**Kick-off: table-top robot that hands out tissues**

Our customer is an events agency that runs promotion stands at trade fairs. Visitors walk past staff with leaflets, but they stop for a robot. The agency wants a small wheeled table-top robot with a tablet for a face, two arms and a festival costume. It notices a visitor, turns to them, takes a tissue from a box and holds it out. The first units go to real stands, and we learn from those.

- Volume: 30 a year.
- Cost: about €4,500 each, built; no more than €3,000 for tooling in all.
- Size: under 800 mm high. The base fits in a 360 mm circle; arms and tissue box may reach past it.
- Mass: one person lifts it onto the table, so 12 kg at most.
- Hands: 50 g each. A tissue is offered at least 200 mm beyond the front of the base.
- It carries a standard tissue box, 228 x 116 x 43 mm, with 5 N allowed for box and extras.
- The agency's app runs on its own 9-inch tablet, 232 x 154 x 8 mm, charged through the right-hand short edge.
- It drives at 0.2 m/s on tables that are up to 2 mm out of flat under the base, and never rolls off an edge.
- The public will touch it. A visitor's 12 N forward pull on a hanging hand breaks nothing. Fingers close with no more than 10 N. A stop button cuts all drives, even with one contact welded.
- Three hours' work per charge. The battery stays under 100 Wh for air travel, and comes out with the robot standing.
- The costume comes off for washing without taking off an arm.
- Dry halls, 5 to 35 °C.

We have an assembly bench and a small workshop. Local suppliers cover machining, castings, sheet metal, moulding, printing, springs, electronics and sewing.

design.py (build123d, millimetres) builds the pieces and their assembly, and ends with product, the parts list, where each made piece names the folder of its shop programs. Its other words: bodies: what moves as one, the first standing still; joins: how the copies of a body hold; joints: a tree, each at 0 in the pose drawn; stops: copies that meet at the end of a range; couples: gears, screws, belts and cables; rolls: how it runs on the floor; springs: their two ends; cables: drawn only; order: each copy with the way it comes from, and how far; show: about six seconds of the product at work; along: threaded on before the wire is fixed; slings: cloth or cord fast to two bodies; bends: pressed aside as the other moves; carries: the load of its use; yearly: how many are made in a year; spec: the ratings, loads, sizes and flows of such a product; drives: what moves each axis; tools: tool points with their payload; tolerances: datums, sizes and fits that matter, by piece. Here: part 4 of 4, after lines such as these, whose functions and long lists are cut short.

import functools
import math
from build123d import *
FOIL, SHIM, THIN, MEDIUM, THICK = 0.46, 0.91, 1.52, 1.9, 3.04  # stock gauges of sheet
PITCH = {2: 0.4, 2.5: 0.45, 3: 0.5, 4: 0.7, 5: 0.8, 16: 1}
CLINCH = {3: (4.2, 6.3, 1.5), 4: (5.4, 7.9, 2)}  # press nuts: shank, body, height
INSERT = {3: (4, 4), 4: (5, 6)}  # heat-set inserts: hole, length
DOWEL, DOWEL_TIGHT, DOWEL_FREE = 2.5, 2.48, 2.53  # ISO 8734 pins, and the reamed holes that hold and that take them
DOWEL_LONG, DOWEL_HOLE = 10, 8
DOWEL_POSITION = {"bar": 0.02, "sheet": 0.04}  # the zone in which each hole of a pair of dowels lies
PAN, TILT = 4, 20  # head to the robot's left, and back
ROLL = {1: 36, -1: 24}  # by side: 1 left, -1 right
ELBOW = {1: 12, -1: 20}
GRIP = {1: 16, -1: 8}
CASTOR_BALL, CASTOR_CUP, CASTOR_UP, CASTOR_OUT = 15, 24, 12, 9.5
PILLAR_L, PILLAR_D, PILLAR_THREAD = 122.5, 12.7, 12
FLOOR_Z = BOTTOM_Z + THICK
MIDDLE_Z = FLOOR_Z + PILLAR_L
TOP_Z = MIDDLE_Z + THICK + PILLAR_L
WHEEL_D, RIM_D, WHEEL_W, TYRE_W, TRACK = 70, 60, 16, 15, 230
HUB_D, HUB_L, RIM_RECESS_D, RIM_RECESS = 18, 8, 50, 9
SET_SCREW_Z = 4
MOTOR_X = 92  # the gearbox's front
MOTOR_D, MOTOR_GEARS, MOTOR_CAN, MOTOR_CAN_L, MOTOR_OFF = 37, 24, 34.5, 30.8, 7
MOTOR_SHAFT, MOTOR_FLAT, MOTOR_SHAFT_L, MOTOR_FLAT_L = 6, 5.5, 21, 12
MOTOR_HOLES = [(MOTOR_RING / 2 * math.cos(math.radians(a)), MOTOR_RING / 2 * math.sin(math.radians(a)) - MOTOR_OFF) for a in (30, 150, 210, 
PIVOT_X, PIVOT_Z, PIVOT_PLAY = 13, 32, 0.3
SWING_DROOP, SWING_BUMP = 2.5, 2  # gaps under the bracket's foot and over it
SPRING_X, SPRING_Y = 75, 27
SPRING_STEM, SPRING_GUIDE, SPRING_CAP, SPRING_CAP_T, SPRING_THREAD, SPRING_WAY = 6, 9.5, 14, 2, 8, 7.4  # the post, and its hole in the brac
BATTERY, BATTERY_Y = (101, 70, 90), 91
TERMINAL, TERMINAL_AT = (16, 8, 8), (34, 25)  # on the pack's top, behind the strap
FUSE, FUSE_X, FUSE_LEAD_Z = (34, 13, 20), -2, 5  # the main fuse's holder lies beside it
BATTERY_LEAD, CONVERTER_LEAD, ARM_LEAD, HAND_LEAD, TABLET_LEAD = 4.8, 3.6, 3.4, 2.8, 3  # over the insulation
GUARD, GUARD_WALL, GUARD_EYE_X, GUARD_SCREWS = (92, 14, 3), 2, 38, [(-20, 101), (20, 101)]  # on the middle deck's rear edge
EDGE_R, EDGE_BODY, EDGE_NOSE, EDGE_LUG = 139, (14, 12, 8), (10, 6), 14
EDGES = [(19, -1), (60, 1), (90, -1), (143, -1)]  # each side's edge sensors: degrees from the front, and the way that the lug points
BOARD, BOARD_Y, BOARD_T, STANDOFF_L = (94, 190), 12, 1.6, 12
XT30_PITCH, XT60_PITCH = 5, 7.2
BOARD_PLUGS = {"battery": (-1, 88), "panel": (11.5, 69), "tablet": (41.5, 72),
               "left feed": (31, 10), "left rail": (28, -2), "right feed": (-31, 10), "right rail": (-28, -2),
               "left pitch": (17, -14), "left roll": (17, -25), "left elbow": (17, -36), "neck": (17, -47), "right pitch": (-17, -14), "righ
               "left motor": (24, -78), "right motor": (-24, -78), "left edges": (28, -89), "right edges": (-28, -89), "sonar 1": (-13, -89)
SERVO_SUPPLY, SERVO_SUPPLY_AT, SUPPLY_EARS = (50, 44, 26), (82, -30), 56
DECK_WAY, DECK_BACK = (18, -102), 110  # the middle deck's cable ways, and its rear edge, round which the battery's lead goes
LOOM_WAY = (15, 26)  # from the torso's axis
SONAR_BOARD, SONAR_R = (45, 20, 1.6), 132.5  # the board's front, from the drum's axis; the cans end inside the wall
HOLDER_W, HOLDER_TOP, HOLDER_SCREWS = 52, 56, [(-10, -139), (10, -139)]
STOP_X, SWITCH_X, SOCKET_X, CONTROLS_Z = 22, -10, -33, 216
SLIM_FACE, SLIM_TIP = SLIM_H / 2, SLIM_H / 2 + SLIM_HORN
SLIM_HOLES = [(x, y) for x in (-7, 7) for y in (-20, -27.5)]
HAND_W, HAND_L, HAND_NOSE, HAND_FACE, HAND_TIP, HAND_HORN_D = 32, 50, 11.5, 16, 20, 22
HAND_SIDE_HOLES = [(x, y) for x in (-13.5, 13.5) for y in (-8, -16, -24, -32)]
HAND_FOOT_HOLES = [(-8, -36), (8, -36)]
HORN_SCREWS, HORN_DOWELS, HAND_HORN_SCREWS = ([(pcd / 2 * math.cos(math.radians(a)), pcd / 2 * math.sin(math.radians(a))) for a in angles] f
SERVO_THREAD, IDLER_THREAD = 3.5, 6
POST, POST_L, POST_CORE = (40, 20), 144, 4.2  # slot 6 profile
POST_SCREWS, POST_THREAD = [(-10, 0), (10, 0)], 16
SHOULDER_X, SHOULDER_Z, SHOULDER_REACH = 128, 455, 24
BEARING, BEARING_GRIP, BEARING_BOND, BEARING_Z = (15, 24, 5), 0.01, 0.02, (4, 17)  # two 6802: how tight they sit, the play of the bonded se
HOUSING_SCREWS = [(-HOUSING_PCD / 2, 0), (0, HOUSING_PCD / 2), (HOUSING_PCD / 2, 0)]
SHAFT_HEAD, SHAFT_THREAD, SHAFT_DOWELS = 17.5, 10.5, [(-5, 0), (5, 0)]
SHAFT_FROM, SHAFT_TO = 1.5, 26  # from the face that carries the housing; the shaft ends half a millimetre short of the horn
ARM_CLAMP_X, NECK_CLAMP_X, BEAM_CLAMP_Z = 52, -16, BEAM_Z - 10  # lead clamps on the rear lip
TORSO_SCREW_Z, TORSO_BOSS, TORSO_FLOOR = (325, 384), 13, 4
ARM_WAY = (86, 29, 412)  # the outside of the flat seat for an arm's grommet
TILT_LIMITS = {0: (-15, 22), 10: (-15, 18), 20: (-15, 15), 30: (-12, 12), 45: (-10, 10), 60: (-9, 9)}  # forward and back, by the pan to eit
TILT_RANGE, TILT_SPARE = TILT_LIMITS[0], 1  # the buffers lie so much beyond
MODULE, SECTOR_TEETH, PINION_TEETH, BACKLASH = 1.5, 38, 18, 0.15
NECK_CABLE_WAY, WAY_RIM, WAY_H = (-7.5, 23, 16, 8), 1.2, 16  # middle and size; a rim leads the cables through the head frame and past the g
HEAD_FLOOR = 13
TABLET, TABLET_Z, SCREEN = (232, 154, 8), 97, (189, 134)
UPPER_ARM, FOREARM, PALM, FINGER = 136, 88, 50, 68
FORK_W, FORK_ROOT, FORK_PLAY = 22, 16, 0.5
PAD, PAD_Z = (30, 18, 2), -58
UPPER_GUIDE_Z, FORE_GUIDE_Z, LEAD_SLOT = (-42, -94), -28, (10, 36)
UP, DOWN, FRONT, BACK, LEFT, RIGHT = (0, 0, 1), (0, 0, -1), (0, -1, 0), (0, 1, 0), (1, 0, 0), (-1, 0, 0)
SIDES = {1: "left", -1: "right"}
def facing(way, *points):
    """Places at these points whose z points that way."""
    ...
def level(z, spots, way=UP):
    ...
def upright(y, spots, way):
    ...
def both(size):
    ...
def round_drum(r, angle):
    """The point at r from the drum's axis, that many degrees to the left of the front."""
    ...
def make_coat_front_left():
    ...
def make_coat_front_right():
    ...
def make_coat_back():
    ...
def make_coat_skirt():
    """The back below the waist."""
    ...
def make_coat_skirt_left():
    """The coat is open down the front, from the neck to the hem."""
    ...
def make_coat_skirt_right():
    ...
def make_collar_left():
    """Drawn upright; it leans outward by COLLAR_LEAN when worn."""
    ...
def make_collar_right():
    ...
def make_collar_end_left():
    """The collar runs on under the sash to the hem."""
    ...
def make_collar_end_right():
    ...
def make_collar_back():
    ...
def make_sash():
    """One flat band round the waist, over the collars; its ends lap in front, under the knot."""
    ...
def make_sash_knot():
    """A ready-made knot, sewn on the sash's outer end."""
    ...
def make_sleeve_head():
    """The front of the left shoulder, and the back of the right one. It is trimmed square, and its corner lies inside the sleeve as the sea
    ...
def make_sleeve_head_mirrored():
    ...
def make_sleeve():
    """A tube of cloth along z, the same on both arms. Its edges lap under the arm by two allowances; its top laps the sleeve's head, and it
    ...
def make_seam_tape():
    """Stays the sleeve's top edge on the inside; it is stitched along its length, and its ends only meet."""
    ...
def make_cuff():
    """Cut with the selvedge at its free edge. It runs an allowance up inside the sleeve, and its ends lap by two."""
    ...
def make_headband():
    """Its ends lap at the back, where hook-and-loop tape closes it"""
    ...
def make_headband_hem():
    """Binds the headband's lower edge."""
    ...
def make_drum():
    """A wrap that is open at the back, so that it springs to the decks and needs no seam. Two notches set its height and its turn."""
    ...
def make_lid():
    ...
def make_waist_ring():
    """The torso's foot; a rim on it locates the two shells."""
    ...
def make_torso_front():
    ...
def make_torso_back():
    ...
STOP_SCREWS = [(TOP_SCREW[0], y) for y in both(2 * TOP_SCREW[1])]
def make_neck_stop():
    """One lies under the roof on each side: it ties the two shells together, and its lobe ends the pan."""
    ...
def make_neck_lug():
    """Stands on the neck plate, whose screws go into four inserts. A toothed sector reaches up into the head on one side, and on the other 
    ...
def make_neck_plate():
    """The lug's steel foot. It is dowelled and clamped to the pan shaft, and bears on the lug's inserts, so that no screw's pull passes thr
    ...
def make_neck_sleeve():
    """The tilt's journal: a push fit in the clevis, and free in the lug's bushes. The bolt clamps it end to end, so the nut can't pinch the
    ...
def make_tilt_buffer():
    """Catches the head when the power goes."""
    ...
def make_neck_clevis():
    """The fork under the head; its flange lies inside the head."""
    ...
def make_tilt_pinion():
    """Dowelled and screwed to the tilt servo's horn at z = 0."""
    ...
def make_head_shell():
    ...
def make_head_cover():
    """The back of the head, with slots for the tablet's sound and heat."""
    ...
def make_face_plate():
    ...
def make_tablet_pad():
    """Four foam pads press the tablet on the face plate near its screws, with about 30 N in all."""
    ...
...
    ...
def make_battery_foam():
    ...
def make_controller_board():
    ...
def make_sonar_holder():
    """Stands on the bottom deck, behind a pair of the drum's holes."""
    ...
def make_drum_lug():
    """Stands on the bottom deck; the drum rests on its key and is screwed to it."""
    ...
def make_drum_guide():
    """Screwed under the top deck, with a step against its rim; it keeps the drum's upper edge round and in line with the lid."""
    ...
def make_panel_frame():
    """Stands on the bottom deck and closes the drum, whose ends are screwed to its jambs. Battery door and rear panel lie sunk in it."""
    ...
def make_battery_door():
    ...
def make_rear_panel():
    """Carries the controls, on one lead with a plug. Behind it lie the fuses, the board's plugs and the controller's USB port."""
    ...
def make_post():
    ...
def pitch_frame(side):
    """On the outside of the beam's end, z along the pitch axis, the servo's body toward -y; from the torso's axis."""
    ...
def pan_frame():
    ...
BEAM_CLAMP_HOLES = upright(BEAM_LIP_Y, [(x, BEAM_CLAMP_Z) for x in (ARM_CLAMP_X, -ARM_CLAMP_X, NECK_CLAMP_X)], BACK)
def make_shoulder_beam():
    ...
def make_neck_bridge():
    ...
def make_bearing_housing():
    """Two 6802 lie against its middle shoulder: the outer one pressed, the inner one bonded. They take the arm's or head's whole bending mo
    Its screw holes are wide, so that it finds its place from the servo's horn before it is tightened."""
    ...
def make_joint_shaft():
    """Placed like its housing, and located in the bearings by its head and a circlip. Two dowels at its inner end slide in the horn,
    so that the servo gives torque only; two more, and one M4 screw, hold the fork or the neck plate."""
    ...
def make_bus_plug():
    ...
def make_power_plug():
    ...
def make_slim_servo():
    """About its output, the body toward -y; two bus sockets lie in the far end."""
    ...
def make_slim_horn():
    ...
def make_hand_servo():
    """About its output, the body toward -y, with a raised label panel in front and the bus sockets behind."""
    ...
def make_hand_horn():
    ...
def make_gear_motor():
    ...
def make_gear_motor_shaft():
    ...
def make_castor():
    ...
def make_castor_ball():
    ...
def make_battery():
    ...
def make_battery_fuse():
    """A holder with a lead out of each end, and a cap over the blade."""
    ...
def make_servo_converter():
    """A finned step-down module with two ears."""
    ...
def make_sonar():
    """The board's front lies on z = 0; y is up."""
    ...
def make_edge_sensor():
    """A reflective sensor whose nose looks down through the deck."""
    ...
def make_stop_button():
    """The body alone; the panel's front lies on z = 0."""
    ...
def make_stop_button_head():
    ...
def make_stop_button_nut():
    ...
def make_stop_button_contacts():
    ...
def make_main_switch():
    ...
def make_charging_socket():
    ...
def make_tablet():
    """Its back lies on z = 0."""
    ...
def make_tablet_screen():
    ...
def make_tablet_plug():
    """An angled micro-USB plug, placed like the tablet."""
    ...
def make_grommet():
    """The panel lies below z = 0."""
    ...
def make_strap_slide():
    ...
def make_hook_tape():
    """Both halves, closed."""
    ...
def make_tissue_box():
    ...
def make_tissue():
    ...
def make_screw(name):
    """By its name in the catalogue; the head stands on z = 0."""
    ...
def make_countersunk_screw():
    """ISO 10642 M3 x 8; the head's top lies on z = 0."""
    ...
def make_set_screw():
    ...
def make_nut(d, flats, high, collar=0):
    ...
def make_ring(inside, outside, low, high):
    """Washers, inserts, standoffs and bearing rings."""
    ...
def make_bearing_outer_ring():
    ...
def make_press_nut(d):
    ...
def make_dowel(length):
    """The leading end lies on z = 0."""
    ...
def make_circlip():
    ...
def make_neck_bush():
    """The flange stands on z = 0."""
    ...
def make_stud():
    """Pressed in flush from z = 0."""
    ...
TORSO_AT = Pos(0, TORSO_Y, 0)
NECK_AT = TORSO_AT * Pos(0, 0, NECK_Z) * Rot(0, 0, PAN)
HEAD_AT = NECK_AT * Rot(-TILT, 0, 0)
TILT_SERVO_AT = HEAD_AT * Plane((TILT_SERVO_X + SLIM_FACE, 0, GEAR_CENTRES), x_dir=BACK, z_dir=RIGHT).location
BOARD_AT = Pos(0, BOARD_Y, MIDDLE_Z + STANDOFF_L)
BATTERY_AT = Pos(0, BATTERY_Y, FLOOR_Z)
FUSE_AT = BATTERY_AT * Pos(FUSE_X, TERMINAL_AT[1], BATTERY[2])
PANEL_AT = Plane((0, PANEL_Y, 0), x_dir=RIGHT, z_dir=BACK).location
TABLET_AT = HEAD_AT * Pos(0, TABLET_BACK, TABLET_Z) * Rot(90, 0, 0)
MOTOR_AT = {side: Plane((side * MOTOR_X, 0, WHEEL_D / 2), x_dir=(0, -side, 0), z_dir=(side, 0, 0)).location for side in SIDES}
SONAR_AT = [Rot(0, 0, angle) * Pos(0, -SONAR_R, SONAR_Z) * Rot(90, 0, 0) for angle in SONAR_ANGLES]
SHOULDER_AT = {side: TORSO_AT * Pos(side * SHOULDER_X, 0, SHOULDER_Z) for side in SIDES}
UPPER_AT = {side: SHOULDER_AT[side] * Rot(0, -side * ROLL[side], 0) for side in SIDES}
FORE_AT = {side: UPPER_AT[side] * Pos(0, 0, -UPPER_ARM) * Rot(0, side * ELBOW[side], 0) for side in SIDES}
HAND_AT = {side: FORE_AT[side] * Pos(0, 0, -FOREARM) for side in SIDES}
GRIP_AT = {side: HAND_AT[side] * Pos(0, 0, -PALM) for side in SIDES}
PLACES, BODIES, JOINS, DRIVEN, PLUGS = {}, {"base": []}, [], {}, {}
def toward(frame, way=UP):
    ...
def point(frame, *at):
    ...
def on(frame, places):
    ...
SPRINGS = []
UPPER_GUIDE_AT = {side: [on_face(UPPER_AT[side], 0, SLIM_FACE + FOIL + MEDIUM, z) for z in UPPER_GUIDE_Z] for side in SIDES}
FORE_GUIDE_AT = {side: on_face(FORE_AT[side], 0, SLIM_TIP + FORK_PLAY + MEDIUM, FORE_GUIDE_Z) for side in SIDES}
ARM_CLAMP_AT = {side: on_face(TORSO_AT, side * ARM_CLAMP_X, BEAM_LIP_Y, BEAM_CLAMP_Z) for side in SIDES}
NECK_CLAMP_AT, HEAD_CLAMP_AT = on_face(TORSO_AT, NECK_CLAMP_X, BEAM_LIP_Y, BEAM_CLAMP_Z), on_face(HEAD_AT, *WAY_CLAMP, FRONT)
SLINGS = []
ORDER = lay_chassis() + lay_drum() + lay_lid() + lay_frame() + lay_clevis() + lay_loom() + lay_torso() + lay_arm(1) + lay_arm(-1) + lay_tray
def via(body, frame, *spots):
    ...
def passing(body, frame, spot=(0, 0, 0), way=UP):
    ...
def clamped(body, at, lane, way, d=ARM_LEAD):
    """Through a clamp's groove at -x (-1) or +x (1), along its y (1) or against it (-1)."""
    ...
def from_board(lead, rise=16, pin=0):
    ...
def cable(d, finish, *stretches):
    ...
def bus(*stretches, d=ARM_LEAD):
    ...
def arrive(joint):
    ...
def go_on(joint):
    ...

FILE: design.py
def chassis_cables():
    world = Location()

    def down(lead, side, dx, dy):
        """From a plug on the board, over in an arch and down through a grommet."""
        (x0, y0), (x1, y1) = point(BOARD_AT, *BOARD_PLUGS[lead], 0)[:2], (side * DECK_WAY[0] + dx, DECK_WAY[1] + dy)
        arch = via("base", world, ((x0 + x1) / 2, (y0 + y1) / 2, MIDDLE_Z + 30 + math.dist((x0, y0), (x1, y1)) / 2))
        return from_board(lead) + arch + passing("base", world, (x1, y1, MIDDLE_Z + 26), DOWN) + passing("base", world, (x1, y1, MIDDLE_Z - 3), DOWN)

    def to_board(side):
        """Up through that side's eye in the lead guard, and over in an arch to the battery's plug."""
        (x0, y0), (x1, y1, z) = GUARD_EYES[side > 0], point(BOARD_AT * Pos(*BOARD_PLUGS["battery"]), side * XT60_PITCH / 2, 0, BOARD_T)
        rise = [spot for up in (MIDDLE_Z - GUARD[2] - 4, z + 20) for spot in passing("base", world, (x0, y0, up))]
        arch = passing("base", world, ((x0 + x1) / 2, (y0 + y1) / 2, z + 20 + math.dist((x0, y0), (x1, y1)) / 2), Vector(x1 - x0, y1 - y0).normalized())
        return rise + arch + passing("base", world, (x1, y1, z + 20), DOWN) + passing("base", world, (x1, y1, z), DOWN)

    terminal = BATTERY_AT * Pos(*TERMINAL_AT, BATTERY[2])
    cables = [
        cable(BATTERY_LEAD, "red", passing("base", terminal, (-TERMINAL[0] / 2, 0, FUSE_LEAD_Z), RIGHT), passing("base", FUSE_AT, (FUSE[0] / 2, 0, FUSE_LEAD_Z), RIGHT)),
        cable(BATTERY_LEAD, "red", passing("base", FUSE_AT, (-FUSE[0] / 2, 0, FUSE_LEAD_Z), RIGHT), to_board(-1)),
        cable(BATTERY_LEAD, "black", passing("base", world, (*GUARD_EYES[1], FLOOR_Z + BATTERY[2] + TERMINAL[2])), to_board(1)),
    ]
    tabs = [(x, x, y, depth) for x, apart, depth in ((SOCKET_X, 4, 13), (SWITCH_X, 7, 17)) for y in both(apart)]
    tabs += [(STOP_X + x, STOP_X - x, -6.65, 34) for x in both(8.8)]  # one wire to each break contact, on the tabs that the link leaves free
    for k, (x, tab, y, depth) in enumerate(tabs):  # six wires on one plug, with a loop that lets the panel be drawn out and unplugged
        loop = passing("base", world, (BOARD_PLUGS["panel"][0] - 5 + 2 * k, 62, 184), FRONT) + passing("base", world, (x / 2 + 6, 38 - y / 2, 200 + y / 2)) + passing("base", world, (x, 64, CONTROLS_Z + y), BACK)
        cables.append(cable(2, "red", from_board("panel", 18), loop, passing("base", PANEL_AT * Pos(tab, CONTROLS_Z + y, THIN - depth))))
    for side, name in SIDES.items():
        for lead, pitch, dx, top, colours in ((f"{name} feed", XT30_PITCH, 12, 202, ("black", "red")), (f"{name} rail", XT60_PITCH, -12, 188, ("red", "black"))):
            for core, colour in zip((-1, 1), colours):  # side by side, the one arched over the other
                end = Pos(side * (SERVO_SUPPLY_AT[0] + dx + 2.2 * core), SERVO_SUPPLY_AT[1] + SERVO_SUPPLY[1] / 2, MIDDLE_Z + THICK + 8)
                start = from_board(lead, 20, -side * core * pitch / 2)
                (x0, y0, _), (x1, y1, _) = start[0][1], point(end, 0, 14, 0)
                arch = passing("base", world, ((x0 + x1) / 2, (y0 + y1) / 2 - 2, top + 2.5 * core), Vector(x1 - x0, y1 - y0).normalized())
                cables.append(cable(CONVERTER_LEAD, colour, start, arch, passing("base", end, (0, 14, 16), DOWN), passing("base", end, way=FRONT)))
        socket = MOTOR_AT[side] * Pos(0, -MOTOR_OFF - 11, -MOTOR_GEARS - MOTOR_CAN_L - 9.5)
        cables.append(cable(3.5, "black", down(f"{name} motor", side, 0, 4), via("base", world, (side * 12, -55, 90), (side * 10, -18, 58)), passing(f"{name} swing arm", socket)))
        tops = [[at * Pos(way * edge[1] * 3, 0, EDGE_BODY[2]) for way in (-1, 1)] for at, edge in zip(EDGE_AT[side], EDGES)]
        cables.append(cable(2.5, "grey", down(f"{name} edges", side, side * 4, 0), passing("base", tops[0][0], (0, 0, 50), DOWN), passing("base", tops[0][0], way=DOWN)))
        for (_, start), (end, _), (first, _), (last, _) in zip(tops, tops[1:], EDGES, EDGES[1:]):
            arch = via("base", world, (*round_drum(EDGE_R - 3, side * (first + last) / 2), HOLDER_TOP + 24))
            cables.append(cable(2.5, "grey", passing("base", start), passing("base", start, (0, 0, 36)), arch, passing("base", end, (0, 0, 36), DOWN), passing("base", end, way=DOWN)))
    for k, (at, side, aside, dx, dy) in enumerate(zip(SONAR_AT, (-1, -1, 1), (1, -0.3, -1), (0, 4, 0), (-4, 0, -4)), 1):
        socket = at * Pos(0, 6, -SONAR_BOARD[2] - 4.8)
        cables.append(cable(3, "grey", down(f"sonar {k}", side, dx, dy), via("base", socket, (38 * aside, 26, -22), (13 * aside, 4, -11)), passing("base", socket)))
    return cables


def up_the_post(lead, side, dx, dy):
    """From the board through that side's grommet in the top deck, and up beside the torso's bosses."""
    x, y = side * (LOOM_WAY[0] + 2.5 * dx), LOOM_WAY[1] + 2.5 * dy
    return from_board(lead) + [spot for z in (TOP_Z - 8, TORSO_SCREW_Z[0]) for spot in passing("base", TORSO_AT, (x, y, z))]


def arm_cables(side):
    name = SIDES[side]
    shoulder, upper, fore, hand = (f"{name} {link}" for link in ("shoulder", "upper arm", "forearm", "hand"))
    pitch, roll, elbow, wrist, gripper = (f"{name} {joint}" for joint in ("shoulder pitch", "shoulder roll", "elbow", "wrist", "gripper"))
    out = lambda *spots: [(side * x, y, z) for x, y, z in spots]
    u, (top_clamp, low_clamp) = UPPER_AT[side], UPPER_GUIDE_AT[side]

    def to_arm(lead, lane):
        """From the clamp on the beam through the grommet, in a loop behind the shoulder and down to the clamp on the upper arm; lane 1 is the outer of two leads.
        The loop is 150 long, of which the highest wave takes 115."""
        off = 2 * lane
        inside = up_the_post(f"{name} {lead}", side, 1, lane) + clamped("base", ARM_CLAMP_AT[side], -side * lane, -1)
        way = [spot for x in (ARM_CLAMP_X + 14 - off, ARM_WAY[0]) for spot in passing("base", TORSO_AT, (side * x, ARM_WAY[1] + 1.5, ARM_WAY[2] + 3.5 + off), (side, 0, 0))]
        loop = passing("base", TORSO_AT, *out((101 - off, 41, 436))) + passing(shoulder, SHOULDER_AT[side], *out((-10, 24, 13 + off)), (side, -0.1, 0)) + passing(upper, u, *out((20 + off, 26, -9)), DOWN)
        return inside + way + loop + clamped(upper, top_clamp, side * lane, 1)

    return [
        bus(up_the_post(f"{name} pitch", side, -1, -1), via("base", TORSO_AT, *out((36, 12, 364))), passing(*PLUGS[pitch][0], (0, 0, 16), DOWN), arrive(pitch)),
        bus(to_arm("roll", -1), passing(upper, u, *out((-3, 18, -54)), DOWN), passing(upper, u, *out((-2, 6.5, -65.5)), FRONT), passing(*PLUGS[roll][0], (0, 0, 19), DOWN), arrive(roll)),
        bus(to_arm("elbow", 1), via(upper, u, *out((3, 17, -60))), passing(*PLUGS[elbow][0], (0, 0, 6), DOWN), arrive(elbow)),
        bus(go_on(elbow), passing(*PLUGS[elbow][1], (0, 0, 18)), passing(upper, u, *out((-2.5, 6.5, -72)), BACK), passing(upper, u, *out((-3, 18, -83)), DOWN),
            clamped(upper, low_clamp, -side, 1, HAND_LEAD), passing(upper, u, *out((0, 38, -UPPER_ARM + 6)), DOWN), clamped(fore, FORE_GUIDE_AT[side], -side, 1, HAND_LEAD), arrive(wrist), d=HAND_LEAD),
        bus(go_on(wrist), clamped(fore, FORE_GUIDE_AT[side], side, -1, HAND_LEAD), passing(fore, FORE_AT[side], *out((18, 25, -12)), (side, 0, 0)), via(fore, FORE_AT[side], *out((32, 22, -36), (38, 18, -68))),
            via(hand, HAND_AT[side], *out((33, 28, -14), (16, 43, -26))), arrive(gripper), d=HAND_LEAD),
    ]


def through_neck(lane, d):
    """Over the pan bearing, up behind the lug and to the clamp in the head."""
    x, way = NECK_CABLE_WAY[0] + 3 * lane, NECK_CABLE_WAY[1]
    return via("base", TORSO_AT, (x, 31, 468)) + passing("base", TORSO_AT, (x, 21.5, 488)) + passing("head", HEAD_AT, (x, way, HEAD_FLOOR)) + clamped("head", HEAD_CLAMP_AT, lane, 1, d)


def head_cables():
    return [
        bus(up_the_post("neck", 1, -1, 1), via("base", TORSO_AT, (13, 38, 384)), passing("base", TORSO_AT, (3, 47, 415)), arrive("neck pan")),
        bus(go_on("neck pan"), passing("base", TORSO_AT, (-4, 46, 429), (-0.3, 0, -1)), clamped("base", NECK_CLAMP_AT, 1, 1), passing("base", TORSO_AT, (-12, 32, 380), DOWN), passing("base", TORSO_AT, (-13, 43, 369), BACK), passing("base", TORSO_AT, (-14, 54, 380)), via("base", TORSO_AT, (-9, 48, 446)),
            through_neck(1, ARM_LEAD), via("head", HEAD_AT, (-3, 22, 78)), passing("head", HEAD_AT, (16, 8, 102), LEFT), arrive("neck tilt")),
        cable(TABLET_LEAD, "black", up_the_post("tablet", -1, -1, 1), clamped("base", NECK_CLAMP_AT, -1, -1, TABLET_LEAD), via("base", TORSO_AT, (-25, 36, 416)), passing("base", TORSO_AT, (-52, 42, 438)), via("base", TORSO_AT, (-28, 41, 457)),
              through_neck(-1, TABLET_LEAD), via("head", HEAD_AT, (-12, 26, 84), (36, 14, 120), (104, -12, 102)), passing("head", TABLET_AT, (TABLET[0] / 2 + 7, 0, -7.5))),
    ]


CABLES = chassis_cables() + arm_cables(1) + arm_cables(-1) + head_cables()


# ================================================================ pieces
WHITE, BLACK, COATED, BARE, PINK = "#ecebe4 paint", "#17171a plastic", "#1b1b1e paint", "aluminium", "#f5269b fabric"
SHEET, BAR = "aluminium 5052-H32", "aluminium 6061-T6"


def made(material, finish, **more):
    return {"material": material, "finish": finish, **more}


def bought(name, material, finish, grams, **more):
    return {"bought": name, "material": material, "finish": finish, "grams": grams, **more}


def standard(name, finish=None):
    return {"bought": name, **({"finish": finish} if finish else {})}


def threads(d, places, depth, male=False):
    """Threads that go in at these places."""
    return [{"male": male, "d": d, "pitch": PITCH[d], "from": point(place, 0, 0, 0), "to": point(place, 0, 0, -depth)} for place in places]


def case_threads(face, tip, spots):
    return threads(2, level(face, spots) + level(-face, spots, DOWN), SERVO_THREAD + 0.5) + threads(3, level(-tip, [(0, 0)], DOWN), IDLER_THREAD)


SHOULDER_SERVO = "brushless bus servo 41 x 20.5 x 28.5, 6 to 8.4 V, 4.7 N m, absolute encoder, steel horn with dowel holes"
SLIM_SERVO = "brushless bus servo 41 x 20.5 x 28.5, 6 to 8.4 V, 2.5 N m, absolute encoder, steel horn with dowel holes"
HAND_SERVO = "bus servo 32 x 50 x 40, 7 to 10 V, 1.2 N m, 254:1"
GEAR_MOTOR = "gear motor 37 mm, 12 V, 100 rpm, 0.35 N m, encoder 3.3 V"
CASTOR = "ball castor 15, flange 46 with 3 screws, steel ball, 50 kg"
STOP = "emergency stop button 16 mm, 30 mm head, twist release, 2 NC"
TABLET_UNIT = "Android tablet 9 inch with camera, microphone, speakers and Bluetooth, 5 V 2 A"
TISSUES = "box of facial tissues 228 x 116"
SLIM_CASE, SLIM_OUTPUT = case_threads(SLIM_FACE, SLIM_TIP, SLIM_HOLES), threads(2, level(SLIM_TIP, HORN_SCREWS), SERVO_THREAD)
HAND_OUTPUT = threads(2, level(HAND_TIP, HAND_HORN_SCREWS), SERVO_THREAD) + threads(2.5, level(HAND_TIP - 1.4, [(0, 0)]), 6)
SEAT_THREADS = lambda *frames: [t for frame in frames for t in threads(3, on(frame, level(0, HOUSING_SCREWS)), THICK)]
GUIDE_HOLES = [place for side in SIDES for place in upright(side * (SLIM_FACE + FOIL / 2 + MEDIUM), [(0, z) for z in UPPER_GUIDE_Z], (0, side, 0))]
DARK = "blackened steel"

PIECES = {
    "Bottom deck": made("mild steel S235", "zinc steel"),
    "Middle deck": made(SHEET, BARE),
    "Top deck": made(SHEET, BARE, threads=threads(3, level(0, GUIDE_SPOTS, DOWN), THICK)),
    "Pillar": made(BAR, BARE, threads=threads(4, level(0, [(0, 0)], DOWN) + level(PILLAR_L, [(0, 0)]), PILLAR_THREAD)),
    "Motor bracket": made(SHEET, BARE),
    "Pivot block": made("PA12", BLACK),
    "Spring post": made(BAR, BARE, threads=threads(3, level(0, [(0, 0)], DOWN), SPRING_THREAD)),
    "Wheel spring": made("stainless steel 304", "stainless steel"),
    "Wheel": made(BAR, BARE, threads=threads(4, facing(BACK, (0, HUB_D / 2, SET_SCREW_Z)), (HUB_D - MOTOR_SHAFT) / 2)),
    "Tyre": made("rubber NR", "black rubber"),
    "Castor shim": made(SHEET, BARE),
    "Battery strap": made(SHEET, BARE),
    "Battery foam": made("foam", "dark grey foam"),
    "Lead guard": made("PA12", BLACK),
    "Controller board": made("FR4", "green"),
    "Drum": made("ABS", WHITE),
    "Lid": made("ABS", WHITE),
    "Sonar holder": made("PA12", BLACK),
    "Drum lug": made("PA12", BLACK),
    "Drum guide": made("PA12", BLACK),
    "Panel frame": made("PA12", BLACK),
    "Battery door": made(SHEET, WHITE),
    "Rear panel": made(SHEET, "#f2c200 paint"),
    "Waist ring": made("PA12", WHITE),
    "Post": made("aluminium 6063-T6", BARE, threads=threads(5, level(0, POST_SCREWS, DOWN) + level(POST_L, POST_SCREWS), POST_THREAD)),
    "Shoulder beam": made(SHEET, BARE, threads=SEAT_THREADS(pitch_frame(1), pitch_frame(-1)) + threads(2, BEAM_CLAMP_HOLES, THICK)),
    "Neck bridge": made(SHEET, BARE, threads=SEAT_THREADS(pan_frame())),
    "Bearing housing": made(BAR, BARE),
    "Joint shaft": made("stainless steel 303", "stainless steel", threads=threads(4, level(SHAFT_TO, [(0, 0)]), SHAFT_THREAD)),
    "Torso front": made("PA12", WHITE),
    "Torso back": made("PA12", WHITE),
    "Neck stop": made(SHEET, BARE, threads=threads(2, level(THICK, STOP_SCREWS), THICK)),
    "Neck lug": made("PA12", WHITE),
    "Neck plate": made("stainless steel 304", "stainless steel"),
    "Neck clevis": made("PA12", WHITE),
    "Neck sleeve": made("stainless steel 303", "stainless steel"),
    "Tilt buffer": made("rubber NR", "black rubber"),
    "Tilt pinion": made("brass C360", "brass"),
    "Head frame": made(SHEET, BARE),
    "Head shell": made("PA12", WHITE),
    "Head cover": made("PA12", WHITE),
    "Face plate": made("acrylic", "#060607 plastic"),
    "Tablet pad": made("foam", "dark grey foam"),
    "Shoulder fork": made(SHEET, COATED),
    "Upper arm": made(SHEET, COATED, threads=threads(2, GUIDE_HOLES, MEDIUM)),
    "Arm shim": made("stainless steel 304", "stainless steel"),
    "Hand shim": made("stainless steel 304", "stainless steel"),
    "Forearm": made(SHEET, COATED, threads=threads(2, upright(SLIM_TIP + FORK_PLAY + MEDIUM, [(0, FORE_GUIDE_Z)], BACK), MEDIUM)),
    "Palm": made(SHEET, COATED),
    "Fixed finger": made("PA12", BLACK),
    "Moving finger": made("PA12", BLACK),
    "Finger pad": made("rubber NR", "black rubber"),
    "Idler bush": made("acetal (POM)", BLACK),
    "Cable guide": made("PA12", BLACK),
    "Lead clamp": made("PA12", BLACK),
    "Tray": made(SHEET, COATED),
    "Tray bracket": made(SHEET, COATED),
    "Strap": made("fabric", "#2a2729 fabric"),
    "Coat front left": made("fabric", PINK),
    "Coat front right": made("fabric", PINK),
    "Coat back": made("fabric", PINK),
    "Coat skirt": made("fabric", PINK),
    "Coat skirt left": made("fabric", PINK),
    "Coat skirt right": made("fabric", PINK),
    "Collar left": made("fabric", "#161616 fabric"),
    "Collar right": made("fabric", "#161616 fabric"),
    "Collar end left": made("fabric", "#161616 fabric"),
    "Collar end right": made("fabric", "#161616 fabric"),
    "Collar back": made("fabric", "#161616 fabric"),
    "Sleeve head": made("fabric", PINK),
    "Sleeve head mirrored": made("fabric", PINK),
    "Sleeve": made("fabric", PINK),
    "Seam tape": made("fabric", PINK),
    "Cuff": made("fabric", PINK),
    "Sash": made("fabric", "#c47a28 fabric"),
    "Sash knot": made("fabric", "#c47a28 fabric"),
    "Headband": made("fabric", "#eadcdf fabric"),
    "Headband hem": made("fabric", "#eadcdf fabric"),
    "Shoulder servo": bought(SHOULDER_SERVO, "aluminium", BLACK, 63, threads=SLIM_CASE),
    "Shoulder servo horn": bought(SHOULDER_SERVO, "steel", "steel", 6, threads=SLIM_OUTPUT),
    "Slim servo": bought(SLIM_SERVO, "aluminium", BLACK, 59, threads=SLIM_CASE),
    "Slim servo horn": bought(SLIM_SERVO, "steel", "steel", 6, threads=SLIM_OUTPUT),
    "Hand servo": bought(HAND_SERVO, "PA6-GF30", "#232326 plastic", 52, threads=case_threads(HAND_FACE, HAND_TIP, HAND_SIDE_HOLES + HAND_FOOT_HOLES)),
    "Hand servo horn": bought(HAND_SERVO, "PA6-GF30", BLACK, 3, threads=HAND_OUTPUT),
    "Gear motor": bought(GEAR_MOTOR, "steel", "zinc steel", 170, threads=threads(3, level(0, MOTOR_HOLES), 3)),
    "Gear motor shaft": bought(GEAR_MOTOR, "steel", "steel", 7),
    "Castor": bought(CASTOR, "zinc steel", "zinc steel", 47.4),
    "Castor ball": bought(CASTOR, "bearing steel", "chrome", 13.8),
    "Battery": bought("lithium iron phosphate battery pack 12.8 V 5 Ah 30 A, with protection and thermistor", "ABS", "#24508c plastic", 700),
    "Battery fuse": bought("in-line blade fuse holder with 4 mm2 leads and a 30 A fuse, 32 V", "PA6", BLACK, 14),
    "Servo converter": bought("step-down converter 12 V to 8 V 20 A", "aluminium", "aluminium", 100),
    "Sonar": bought("ultrasonic range sensor 3 to 5 V, 16 mm transducers 26 apart", "FR4", "#141518 plastic", 9),
    "Edge sensor": bought("reflective infrared sensor 3 to 5 V", "ABS", BLACK, 3),
    "Stop button": bought(STOP, "PA6", BLACK, 5, threads=threads(16, level(-0.5, [(0, 0)]), 9, True)),
    "Stop button head": bought(STOP, "PA6", "red plastic", 6),
    "Stop button nut": bought(STOP, "PA6", "grey plastic", 1.5, threads=threads(16, level(-2, [(0, 0)]), 3.9)),
    "Stop button contacts": bought(STOP, "PA6", "grey plastic", 5),
    "Main switch": bought("rocker switch 21 x 15, snap-in, 12 V 15 A", "PA6", BLACK, 5),
    "Charging socket": standard("JACK 5.5x2.1"),
    "Tablet": bought(TABLET_UNIT, "aluminium", "#1e2124 plastic", 380),
    "Tablet screen": bought(TABLET_UNIT, "glass", "#eef2ff plastic", 60),
    "Strap slide": bought("strap clamp buckle for 28 mm webbing", "acetal", BLACK, 3),
    "Hook tape": bought("hook-and-loop tape 20 mm, sew-on pair, 50 long", "fabric", "#eadcdf fabric", 0.7),
    "Tissue box": bought(TISSUES, "card", "#f3f1ee paint", 225, prop=True),
    "Tissue": bought(TISSUES, "foam", "#f3f1ee fabric", 5, prop=True),
    "Tablet plug": bought("micro-USB plug, angled, on a 3 mm charging lead, 2 A", "PVC", BLACK, 2),
    "Bus plug": bought("keyed three-pin crimp plug, 2 mm pitch, 3 A", "PA6", "#d9d5c8 plastic", 0.25),
    "Power plug": bought("keyed three-pin crimp plug, 3 mm pitch, 8.5 A", "PA6", BLACK, 0.4),
    "Grommet": bought("rubber grommet for a 20 mm hole, 20 x 15, 3 mm panel", "rubber", "black rubber", 2.17),
    "Bearing outer ring": standard("BEARING 6802"),
    "Bearing inner ring": standard("BEARING 6802"),
    "Circlip": bought("shaft circlip DIN 471 15 x 1, groove 14.3 x 1.1", "spring steel", DARK, 0.72, flexible=True),
    "Neck bush": bought("flanged plain bush 6 x 8 x 6, flange 12, plastic", "filled pa6 with solid lubricant", "grey plastic", 0.28),
    "Dowel 2.5x10": bought("hardened dowel pin 2.5 m6 x 10, steel, ISO 8734", "hardened steel", "steel", 0.38),
    "Screw M2x5": standard("ISO7045 M2x5", DARK),
    "Screw M2x6": standard("ISO7045 M2x6", DARK),
    "Horn screw": standard("ISO7045 M2.5x5"),
    "Cap screw M2x20": standard("ISO4762 M2x20"),
    "Screw M3x6": standard("ISO7380 M3x6"),
    "Screw M3x8": standard("ISO7380 M3x8"),
    "Screw M3x10": standard("ISO7380 M3x10"),
    "Screw M3x25": standard("ISO7380 M3x25"),
    "Face screw": standard("ISO7380 M3x6", "zinc steel"),
    "Countersunk screw M3x8": standard("ISO10642 M3x8"),
    "Screw M4x8": standard("ISO7380 M4x8"),
    "Screw M4x12": standard("ISO7380 M4x12"),
    "Screw M4x30": standard("ISO7380 M4x30"),
    "Screw M4x35": standard("ISO7380 M4x35"),
    "Screw M5x16": standard("ISO7380 M5x16"),
    "Neck bolt": standard("ISO7380 M4x45"),
    "Neck washer": standard("ISO7089 M4"),
    "Neck nut": standard("ISO10511 M4"),
    "Tapping screw 2.2x6.5": standard("TAPPING 2.2x6.5"),
    "Tapping screw 2.2x9.5": standard("TAPPING 2.2x9.5"),
    "Set screw": standard("ISO4026 M4x6"),
    "Lock nut M3": standard("ISO10511 M3"),
    "Socket nut": standard("ISO4035 M8x1"),
    "Press nut M3": standard("CLINCH M3"),
    "Press nut M4": standard("CLINCH M4"),
    "Board standoff": standard("STANDOFF M3x12"),
    "Tray stud": standard("STUD M3x10"),
    "Insert M3": standard("INSERT M3x4"),
    "Insert M4": standard("INSERT M4x6"),
}


# ================================================================ axes
def hinge(name, parent, child, frame, axis, travel=None):
    return {"name": name, "type": "hinge", "on": parent, "moves": child, "at": point(frame, 0, 0, 0), "axis": toward(frame, axis), **({"range": list(travel)} if travel else {})}


def drive(joint, rated, peak, speed):
    return {"joint": joint, "by": DRIVEN[joint], "rated": rated, "peak": peak, "speed": speed, "brake": False}


def dowel_holes(mouths, d, stock):
    return [{"at": point(mouth, 0, 0, -THICK / 2), "d": d, "size": "H7", "position": DOWEL_POSITION[stock]} for mouth in mouths]


TOLERANCES = {
    "Joint shaft": {"features": dowel_holes(level(SHAFT_FROM, HORN_DOWELS, DOWN) + level(SHAFT_TO, SHAFT_DOWELS), DOWEL_TIGHT, "bar")},
    "Shoulder fork": {"features": dowel_holes(level(-SHOULDER_REACH, FORK_DOWELS, DOWN), DOWEL_FREE, "sheet") + dowel_holes(upright(-SLIM_TIP, HORN_DOWELS, BACK), DOWEL_TIGHT, "sheet")},
    "Neck plate": {"features": dowel_holes(level(THICK, SHAFT_DOWELS), DOWEL_FREE, "sheet")},
    "Tilt pinion": {"features": dowel_holes(level(0, HORN_DOWELS, DOWN), DOWEL_TIGHT, "bar")},
}
SWING_RANGE = [round(math.degrees(math.atan(gap / (x - PIVOT_X))), 2) for gap, x in ((-SWING_DROOP, MOTOR_X - THICK), (SWING_BUMP, SPRING_X + SPRING_GUIDE / 2))]
STOPS = [{"joint": f"{name} wheel swing", "at": end, "between": [f"Motor bracket-{k}", other]} for k, name in enumerate(SIDES.values(), 1) for end, other in zip(SWING_RANGE, ("Bottom deck-1", f"Spring post-{2 * k}"))]
JOINTS = [
    hinge("neck pan", "base", "neck", NECK_AT, UP, (-max(TILT_LIMITS) - PAN, max(TILT_LIMITS) - PAN)),
    hinge("neck tilt", "neck", "head", HEAD_AT, LEFT, (TILT - TILT_RANGE[1], TILT - TILT_RANGE[0])),
    hinge("tilt servo", "head", "tilt pinion", TILT_SERVO_AT, DOWN),
    *({"name": name, "type": "ball", "on": "base", "moves": name, "at": point(castor_frame(*castor), 0, 0, CASTOR_BALL / 2 - CASTOR_OUT), "axis": list(UP), "slack": True} for castor, name in CASTORS.items()),
]
# The controller holds the tilt to 2.5 N m for the nylon sector, and the grippers to 0.3 N m (5 N at the pads): less than their servos give.
# It also keeps the hands off drum, tray and head, which they could reach within their ranges.
# Pan and tilt are limited together, on straight lines between the TILT_LIMITS, so that no drive closes the gap under the head on a finger.
DRIVES = [drive("neck pan", 0.8, 2.5, 60), drive("neck tilt", 1.6, 2.5, 45)]
for side, name in SIDES.items():
    JOINTS += [
        hinge(f"{name} wheel swing", "base", f"{name} swing arm", Pos(side * PIVOT_X, 0, PIVOT_Z), (0, -side, 0), SWING_RANGE) | {"lifted": True},  # a wheel hangs on its lower stop when the robot is lifted
        hinge(f"{name} wheel", f"{name} swing arm", f"{name} wheel", Pos(side * TRACK / 2, 0, WHEEL_D / 2), LEFT),
        hinge(f"{name} shoulder pitch", "base", f"{name} shoulder", SHOULDER_AT[side], RIGHT, (-30, 120)),
        hinge(f"{name} shoulder roll", f"{name} shoulder", f"{name} upper arm", UPPER_AT[side], (0, -side, 0), (-ROLL[side], 80 - ROLL[side])),
        hinge(f"{name} elbow", f"{name} upper arm", f"{name} forearm", FORE_AT[side], (0, side, 0), (-ELBOW[side], 120 - ELBOW[side])),
        hinge(f"{name} wrist", f"{name} forearm", f"{name} hand", HAND_AT[side], UP, (-90, 90)),
        hinge(f"{name} gripper", f"{name} hand", f"{name} finger", GRIP_AT[side], BACK, (-GRIP[side], 35 - GRIP[side])),
    ]
    DRIVES += [drive(f"{name} wheel", 0.35, 1.2, 490), drive(f"{name} shoulder pitch", 1.5, 4.7, 90), drive(f"{name} shoulder roll", 1.5, 4.7, 90), drive(f"{name} elbow", 0.8, 2.5, 90), drive(f"{name} wrist", 0.3, 1.2, 120), drive(f"{name} gripper", 0.3, 0.3, 70)]


def copies(name, piece):
    return [place * piece for place in PLACES[name]]


if __name__ == "__main__":
    assembly = Compound(children=[
        *copies("Bottom deck", make_bottom_deck()),  # Bottom deck
        *copies("Middle deck", make_middle_deck()),  # Middle deck
        *copies("Top deck", make_top_deck()),  # Top deck
        *copies("Pillar", make_pillar()),  # Pillar
        *copies("Motor bracket", make_motor_bracket()),  # Motor bracket
        *copies("Pivot block", make_pivot_block()),  # Pivot block
        *copies("Spring post", make_spring_post()),  # Spring post
        *copies("Wheel spring", make_wheel_spring()),  # Wheel spring
        *copies("Wheel", make_wheel()),  # Wheel
        *copies("Tyre", make_tyre()),  # Tyre
        *copies("Castor shim", make_castor_shim()),  # Castor shim
        *copies("Battery strap", make_battery_strap()),  # Battery strap
        *copies("Battery foam", make_battery_foam()),  # Battery foam
        *copies("Lead guard", make_lead_guard()),  # Lead guard
        *copies("Controller board", make_controller_board()),  # Controller board
        *copies("Drum", make_drum()),  # Drum
        *copies("Lid", make_lid()),  # Lid
        *copies("Sonar holder", make_sonar_holder()),  # Sonar holder
        *copies("Drum lug", make_drum_lug()),  # Drum lug
        *copies("Drum guide", make_drum_guide()),  # Drum guide
        *copies("Panel frame", make_panel_frame()),  # Panel frame
        *copies("Battery door", make_battery_door()),  # Battery door
        *copies("Rear panel", make_rear_panel()),  # Rear panel
        *copies("Waist ring", make_waist_ring()),  # Waist ring
        *copies("Post", make_post()),  # Post
        *copies("Shoulder beam", make_shoulder_beam()),  # Shoulder beam
        *copies("Neck bridge", make_neck_bridge()),  # Neck bridge
        *copies("Bearing housing", make_bearing_housing()),  # Bearing housing
        *copies("Joint shaft", make_joint_shaft()),  # Joint shaft
        *copies("Torso front", make_torso_front()),  # Torso front
        *copies("Torso back", make_torso_back()),  # Torso back
        *copies("Neck stop", make_neck_stop()),  # Neck stop
        *copies("Neck lug", make_neck_lug()),  # Neck lug
        *copies("Neck plate", make_neck_plate()),  # Neck plate
        *copies("Neck clevis", make_neck_clevis()),  # Neck clevis
        *copies("Neck sleeve", make_neck_sleeve()),  # Neck sleeve
        *copies("Tilt buffer", make_tilt_buffer()),  # Tilt buffer
        *copies("Tilt pinion", make_tilt_pinion()),  # Tilt pinion
        *copies("Head frame", make_head_frame()),  # Head frame
        *copies("Head shell", make_head_shell()),  # Head shell
        *copies("Head cover", make_head_cover()),  # Head cover
        *copies("Face plate", make_face_plate()),  # Face plate
        *copies("Tablet pad", make_tablet_pad()),  # Tablet pad
        *copies("Shoulder fork", make_shoulder_fork()),  # Shoulder fork
        *copies("Upper arm", make_upper_arm()),  # Upper arm

        *copies("Arm shim", make_arm_shim()),  # Arm shim
        *copies("Hand shim", make_hand_shim()),  # Hand shim
        *copies("Forearm", make_forearm()),  # Forearm
        *copies("Palm", make_palm()),  # Palm
        *copies("Fixed finger", make_fixed_finger()),  # Fixed finger
        *copies("Moving finger", make_moving_finger()),  # Moving finger
        *copies("Finger pad", make_finger_pad()),  # Finger pad
        *copies("Idler bush", make_idler_bush()),  # Idler bush
        *copies("Cable guide", make_cable_guide()),  # Cable guide
        *copies("Lead clamp", make_lead_clamp()),  # Lead clamp
        *copies("Tray", make_tray()),  # Tray
        *copies("Tray bracket", make_tray_bracket()),  # Tray bracket
        *copies("Strap", make_strap()),  # Strap
        *copies("Coat front left", make_coat_front_left()),  # Coat front left
        *copies("Coat front right", make_coat_front_right()),  # Coat front right
        *copies("Coat back", make_coat_back()),  # Coat back
        *copies("Coat skirt", make_coat_skirt()),  # Coat skirt
        *copies("Coat skirt left", make_coat_skirt_left()),  # Coat skirt left
        *copies("Coat skirt right", make_coat_skirt_right()),  # Coat skirt right
        *copies("Collar left", make_collar_left()),  # Collar left
        *copies("Collar right", make_collar_right()),  # Collar right
        *copies("Collar end left", make_collar_end_left()),  # Collar end left
        *copies("Collar end right", make_collar_end_right()),  # Collar end right
        *copies("Collar back", make_collar_back()),  # Collar back
        *copies("Sleeve head", make_sleeve_head()),  # Sleeve head
        *copies("Sleeve head mirrored", make_sleeve_head_mirrored()),  # Sleeve head mirrored
        *copies("Sleeve", make_sleeve()),  # Sleeve
        *copies("Seam tape", make_seam_tape()),  # Seam tape
        *copies("Cuff", make_cuff()),  # Cuff
        *copies("Sash", make_sash()),  # Sash
        *copies("Sash knot", make_sash_knot()),  # Sash knot
        *copies("Headband", make_headband()),  # Headband
        *copies("Headband hem", make_headband_hem()),  # Headband hem
        *copies("Shoulder servo", make_slim_servo()),  # Shoulder servo
        *copies("Shoulder servo horn", make_slim_horn()),  # Shoulder servo horn
        *copies("Slim servo", make_slim_servo()),  # Slim servo
        *copies("Slim servo horn", make_slim_horn()),  # Slim servo horn
        *copies("Hand servo", make_hand_servo()),  # Hand servo
        *copies("Hand servo horn", make_hand_horn()),  # Hand servo horn
        *copies("Gear motor", make_gear_motor()),  # Gear motor
        *copies("Gear motor shaft", make_gear_motor_shaft()),  # Gear motor shaft
        *copies("Castor", make_castor()),  # Castor
        *copies("Castor ball", make_castor_ball()),  # Castor ball
        *copies("Battery", make_battery()),  # Battery
        *copies("Battery fuse", make_battery_fuse()),  # Battery fuse
        *copies("Servo converter", make_servo_converter()),  # Servo converter
        *copies("Sonar", make_sonar()),  # Sonar
        *copies("Edge sensor", make_edge_sensor()),  # Edge sensor
        *copies("Stop button", make_stop_button()),  # Stop button
        *copies("Stop button head", make_stop_button_head()),  # Stop button head
        *copies("Stop button nut", make_stop_button_nut()),  # Stop button nut
        *copies("Stop button contacts", make_stop_button_contacts()),  # Stop button contacts
        *copies("Main switch", make_main_switch()),  # Main switch
        *copies("Charging socket", make_charging_socket()),  # Charging socket
        *copies("Tablet", make_tablet()),  # Tablet
        *copies("Tablet screen", make_tablet_screen()),  # Tablet screen
        *copies("Strap slide", make_strap_slide()),  # Strap slide
        *copies("Hook tape", make_hook_tape()),  # Hook tape
        *copies("Tissue box", make_tissue_box()),  # Tissue box
        *copies("Tissue", make_tissue()),  # Tissue
        *copies("Tablet plug", make_tablet_plug()),  # Tablet plug
        *copies("Bus plug", make_bus_plug()),  # Bus plug
        *copies("Power plug", make_power_plug()),  # Power plug
        *copies("Grommet", make_grommet()),  # Grommet
        *copies("Bearing outer ring", make_bearing_outer_ring()),  # Bearing outer ring
        *copies("Bearing inner ring", make_ring(BEARING[0], 17.9, 0, BEARING[2])),  # Bearing inner ring
        *copies("Circlip", make_circlip()),  # Circlip
        *copies("Neck bush", make_neck_bush()),  # Neck bush
        *copies("Dowel 2.5x10", make_dowel(DOWEL_LONG)),  # Dowel 2.5x10
        *copies("Screw M2x5", make_screw("ISO7045 M2x5")),  # Screw M2x5
        *copies("Screw M2x6", make_screw("ISO7045 M2x6")),  # Screw M2x6
        *copies("Horn screw", make_screw("ISO7045 M2.5x5")),  # Horn screw
        *copies("Cap screw M2x20", make_screw("ISO4762 M2x20")),  # Cap screw M2x20
        *copies("Screw M3x6", make_screw("ISO7380 M3x6")),  # Screw M3x6
        *copies("Screw M3x8", make_screw("ISO7380 M3x8")),  # Screw M3x8
        *copies("Screw M3x10", make_screw("ISO7380 M3x10")),  # Screw M3x10
        *copies("Screw M3x25", make_screw("ISO7380 M3x25")),  # Screw M3x25
        *copies("Face screw", make_screw("ISO7380 M3x6")),  # Face screw
        *copies("Countersunk screw M3x8", make_countersunk_screw()),  # Countersunk screw M3x8
        *copies("Screw M4x8", make_screw("ISO7380 M4x8")),  # Screw M4x8
        *copies("Screw M4x12", make_screw("ISO7380 M4x12")),  # Screw M4x12
        *copies("Screw M4x30", make_screw("ISO7380 M4x30")),  # Screw M4x30
        *copies("Screw M4x35", make_screw("ISO7380 M4x35")),  # Screw M4x35
        *copies("Screw M5x16", make_screw("ISO7380 M5x16")),  # Screw M5x16
        *copies("Neck bolt", make_screw("ISO7380 M4x45")),  # Neck bolt
        *copies("Neck washer", make_ring(4.3, 9, 0, 0.8)),  # Neck washer
        *copies("Neck nut", make_nut(4, 7, 3.2, 1.8)),  # Neck nut
        *copies("Tapping screw 2.2x6.5", make_screw("TAPPING 2.2x6.5")),  # Tapping screw 2.2x6.5
        *copies("Tapping screw 2.2x9.5", make_screw("TAPPING 2.2x9.5")),  # Tapping screw 2.2x9.5
        *copies("Set screw", make_set_screw()),  # Set screw
        *copies("Lock nut M3", make_nut(3, 5.5, 2.4, 1.6)),  # Lock nut M3
        *copies("Socket nut", make_nut(8, 13, 4)),  # Socket nut
        *copies("Press nut M3", make_press_nut(3)),  # Press nut M3
        *copies("Press nut M4", make_press_nut(4)),  # Press nut M4
        *copies("Board standoff", make_ring(3, CLINCH[3][0], 0, STANDOFF_L)),  # Board standoff
        *copies("Tray stud", make_stud()),  # Tray stud
        *copies("Insert M3", make_ring(3, INSERT[3][0], -INSERT[3][1], 0)),  # Insert M3
        *copies("Insert M4", make_ring(4, INSERT[4][0], -INSERT[4][1], 0)),  # Insert M4
    ])

product = {
    "name": "Tablet-face sampling robot",
    "yearly": 30,
    "pieces": {name: entry if "bought" in entry else {"folder": name.lower().replace(" ", "_"), **entry} for name, entry in PIECES.items()},
    "bodies": BODIES,
    "joins": JOINS,
    "joints": JOINTS,
    "stops": STOPS,
    "springs": SPRINGS,
    "couples": [{"follows": "tilt servo", "drive": "neck tilt", "ratio": SECTOR_TEETH / PINION_TEETH, "between": ["Tilt pinion-1", "Neck lug-1"]}],
    "drives": DRIVES,
    "tools": [{"on": f"Fixed finger-{k}", "at": point(GRIP_AT[side], 12, 0, PAD_Z), "payload_kg": 0.05} for k, side in enumerate(SIDES, 1)],
    "rolls": {"along": [0, -1, 0], "wheels": [["left wheel", "Tyre-1"], ["right wheel", "Tyre-2"]]},
    "slings": SLINGS,
    "bends": [["Tissue-1", finger] for finger in ("Fixed finger-1", "Finger pad-1", "Moving finger-1", "Finger pad-2")],
    "order": ORDER,
    "cables": CABLES,
    "tolerances": TOLERANCES,
    "show": [
        {"move": {"roll": 150, "neck pan": -30, "neck tilt": 10, "left shoulder pitch": 76, "left shoulder roll": 20, "left elbow": 36, "left gripper": 19}, "seconds": 1.2},
        {"move": {"neck pan": 10, "neck tilt": 32, "left shoulder roll": 17, "left elbow": 107, "left wrist": -25}, "seconds": 0.8},
        {"move": {"left shoulder pitch": 58.5}, "seconds": 0.4},
        {"move": {"left gripper": -GRIP[1]}, "seconds": 0.5},
        {"move": {"left shoulder pitch": 84}, "seconds": 0.4},
        {"move": {"neck pan": -12, "neck tilt": 4, "left shoulder pitch": 92, "left shoulder roll": -22, "left elbow": 12, "left wrist": 80,
                  "right shoulder pitch": 110, "right shoulder roll": 26, "right elbow": 50, "right wrist": -70}, "seconds": 1.4},
        {"move": {"left gripper": 19, "right shoulder roll": 46, "right elbow": 0, "right gripper": 25}, "seconds": 0.6},
        {"move": {"neck pan": 30, "neck tilt": 12, "right shoulder roll": 26, "right elbow": 50, "right gripper": 0}, "seconds": 0.7},
        {"move": {"roll": 0, **{entry["joint"]: 0 for entry in DRIVES if "wheel" not in entry["joint"]}}, "seconds": 1.4},
    ],
    "carries": [{"on": ["Tray-1"], "newtons": 5}],
    "spec": {
        "grams": 8500,
        "volts": 12.8,
        "run_hours": 3,
        "loads": [{"on": f"Fixed finger-{k}", "newtons": 12, "way": list(FRONT), "at": point(GRIP_AT[side], 16, 0, PAD_Z)} for k, side in enumerate(SIDES, 1)],
    },
}
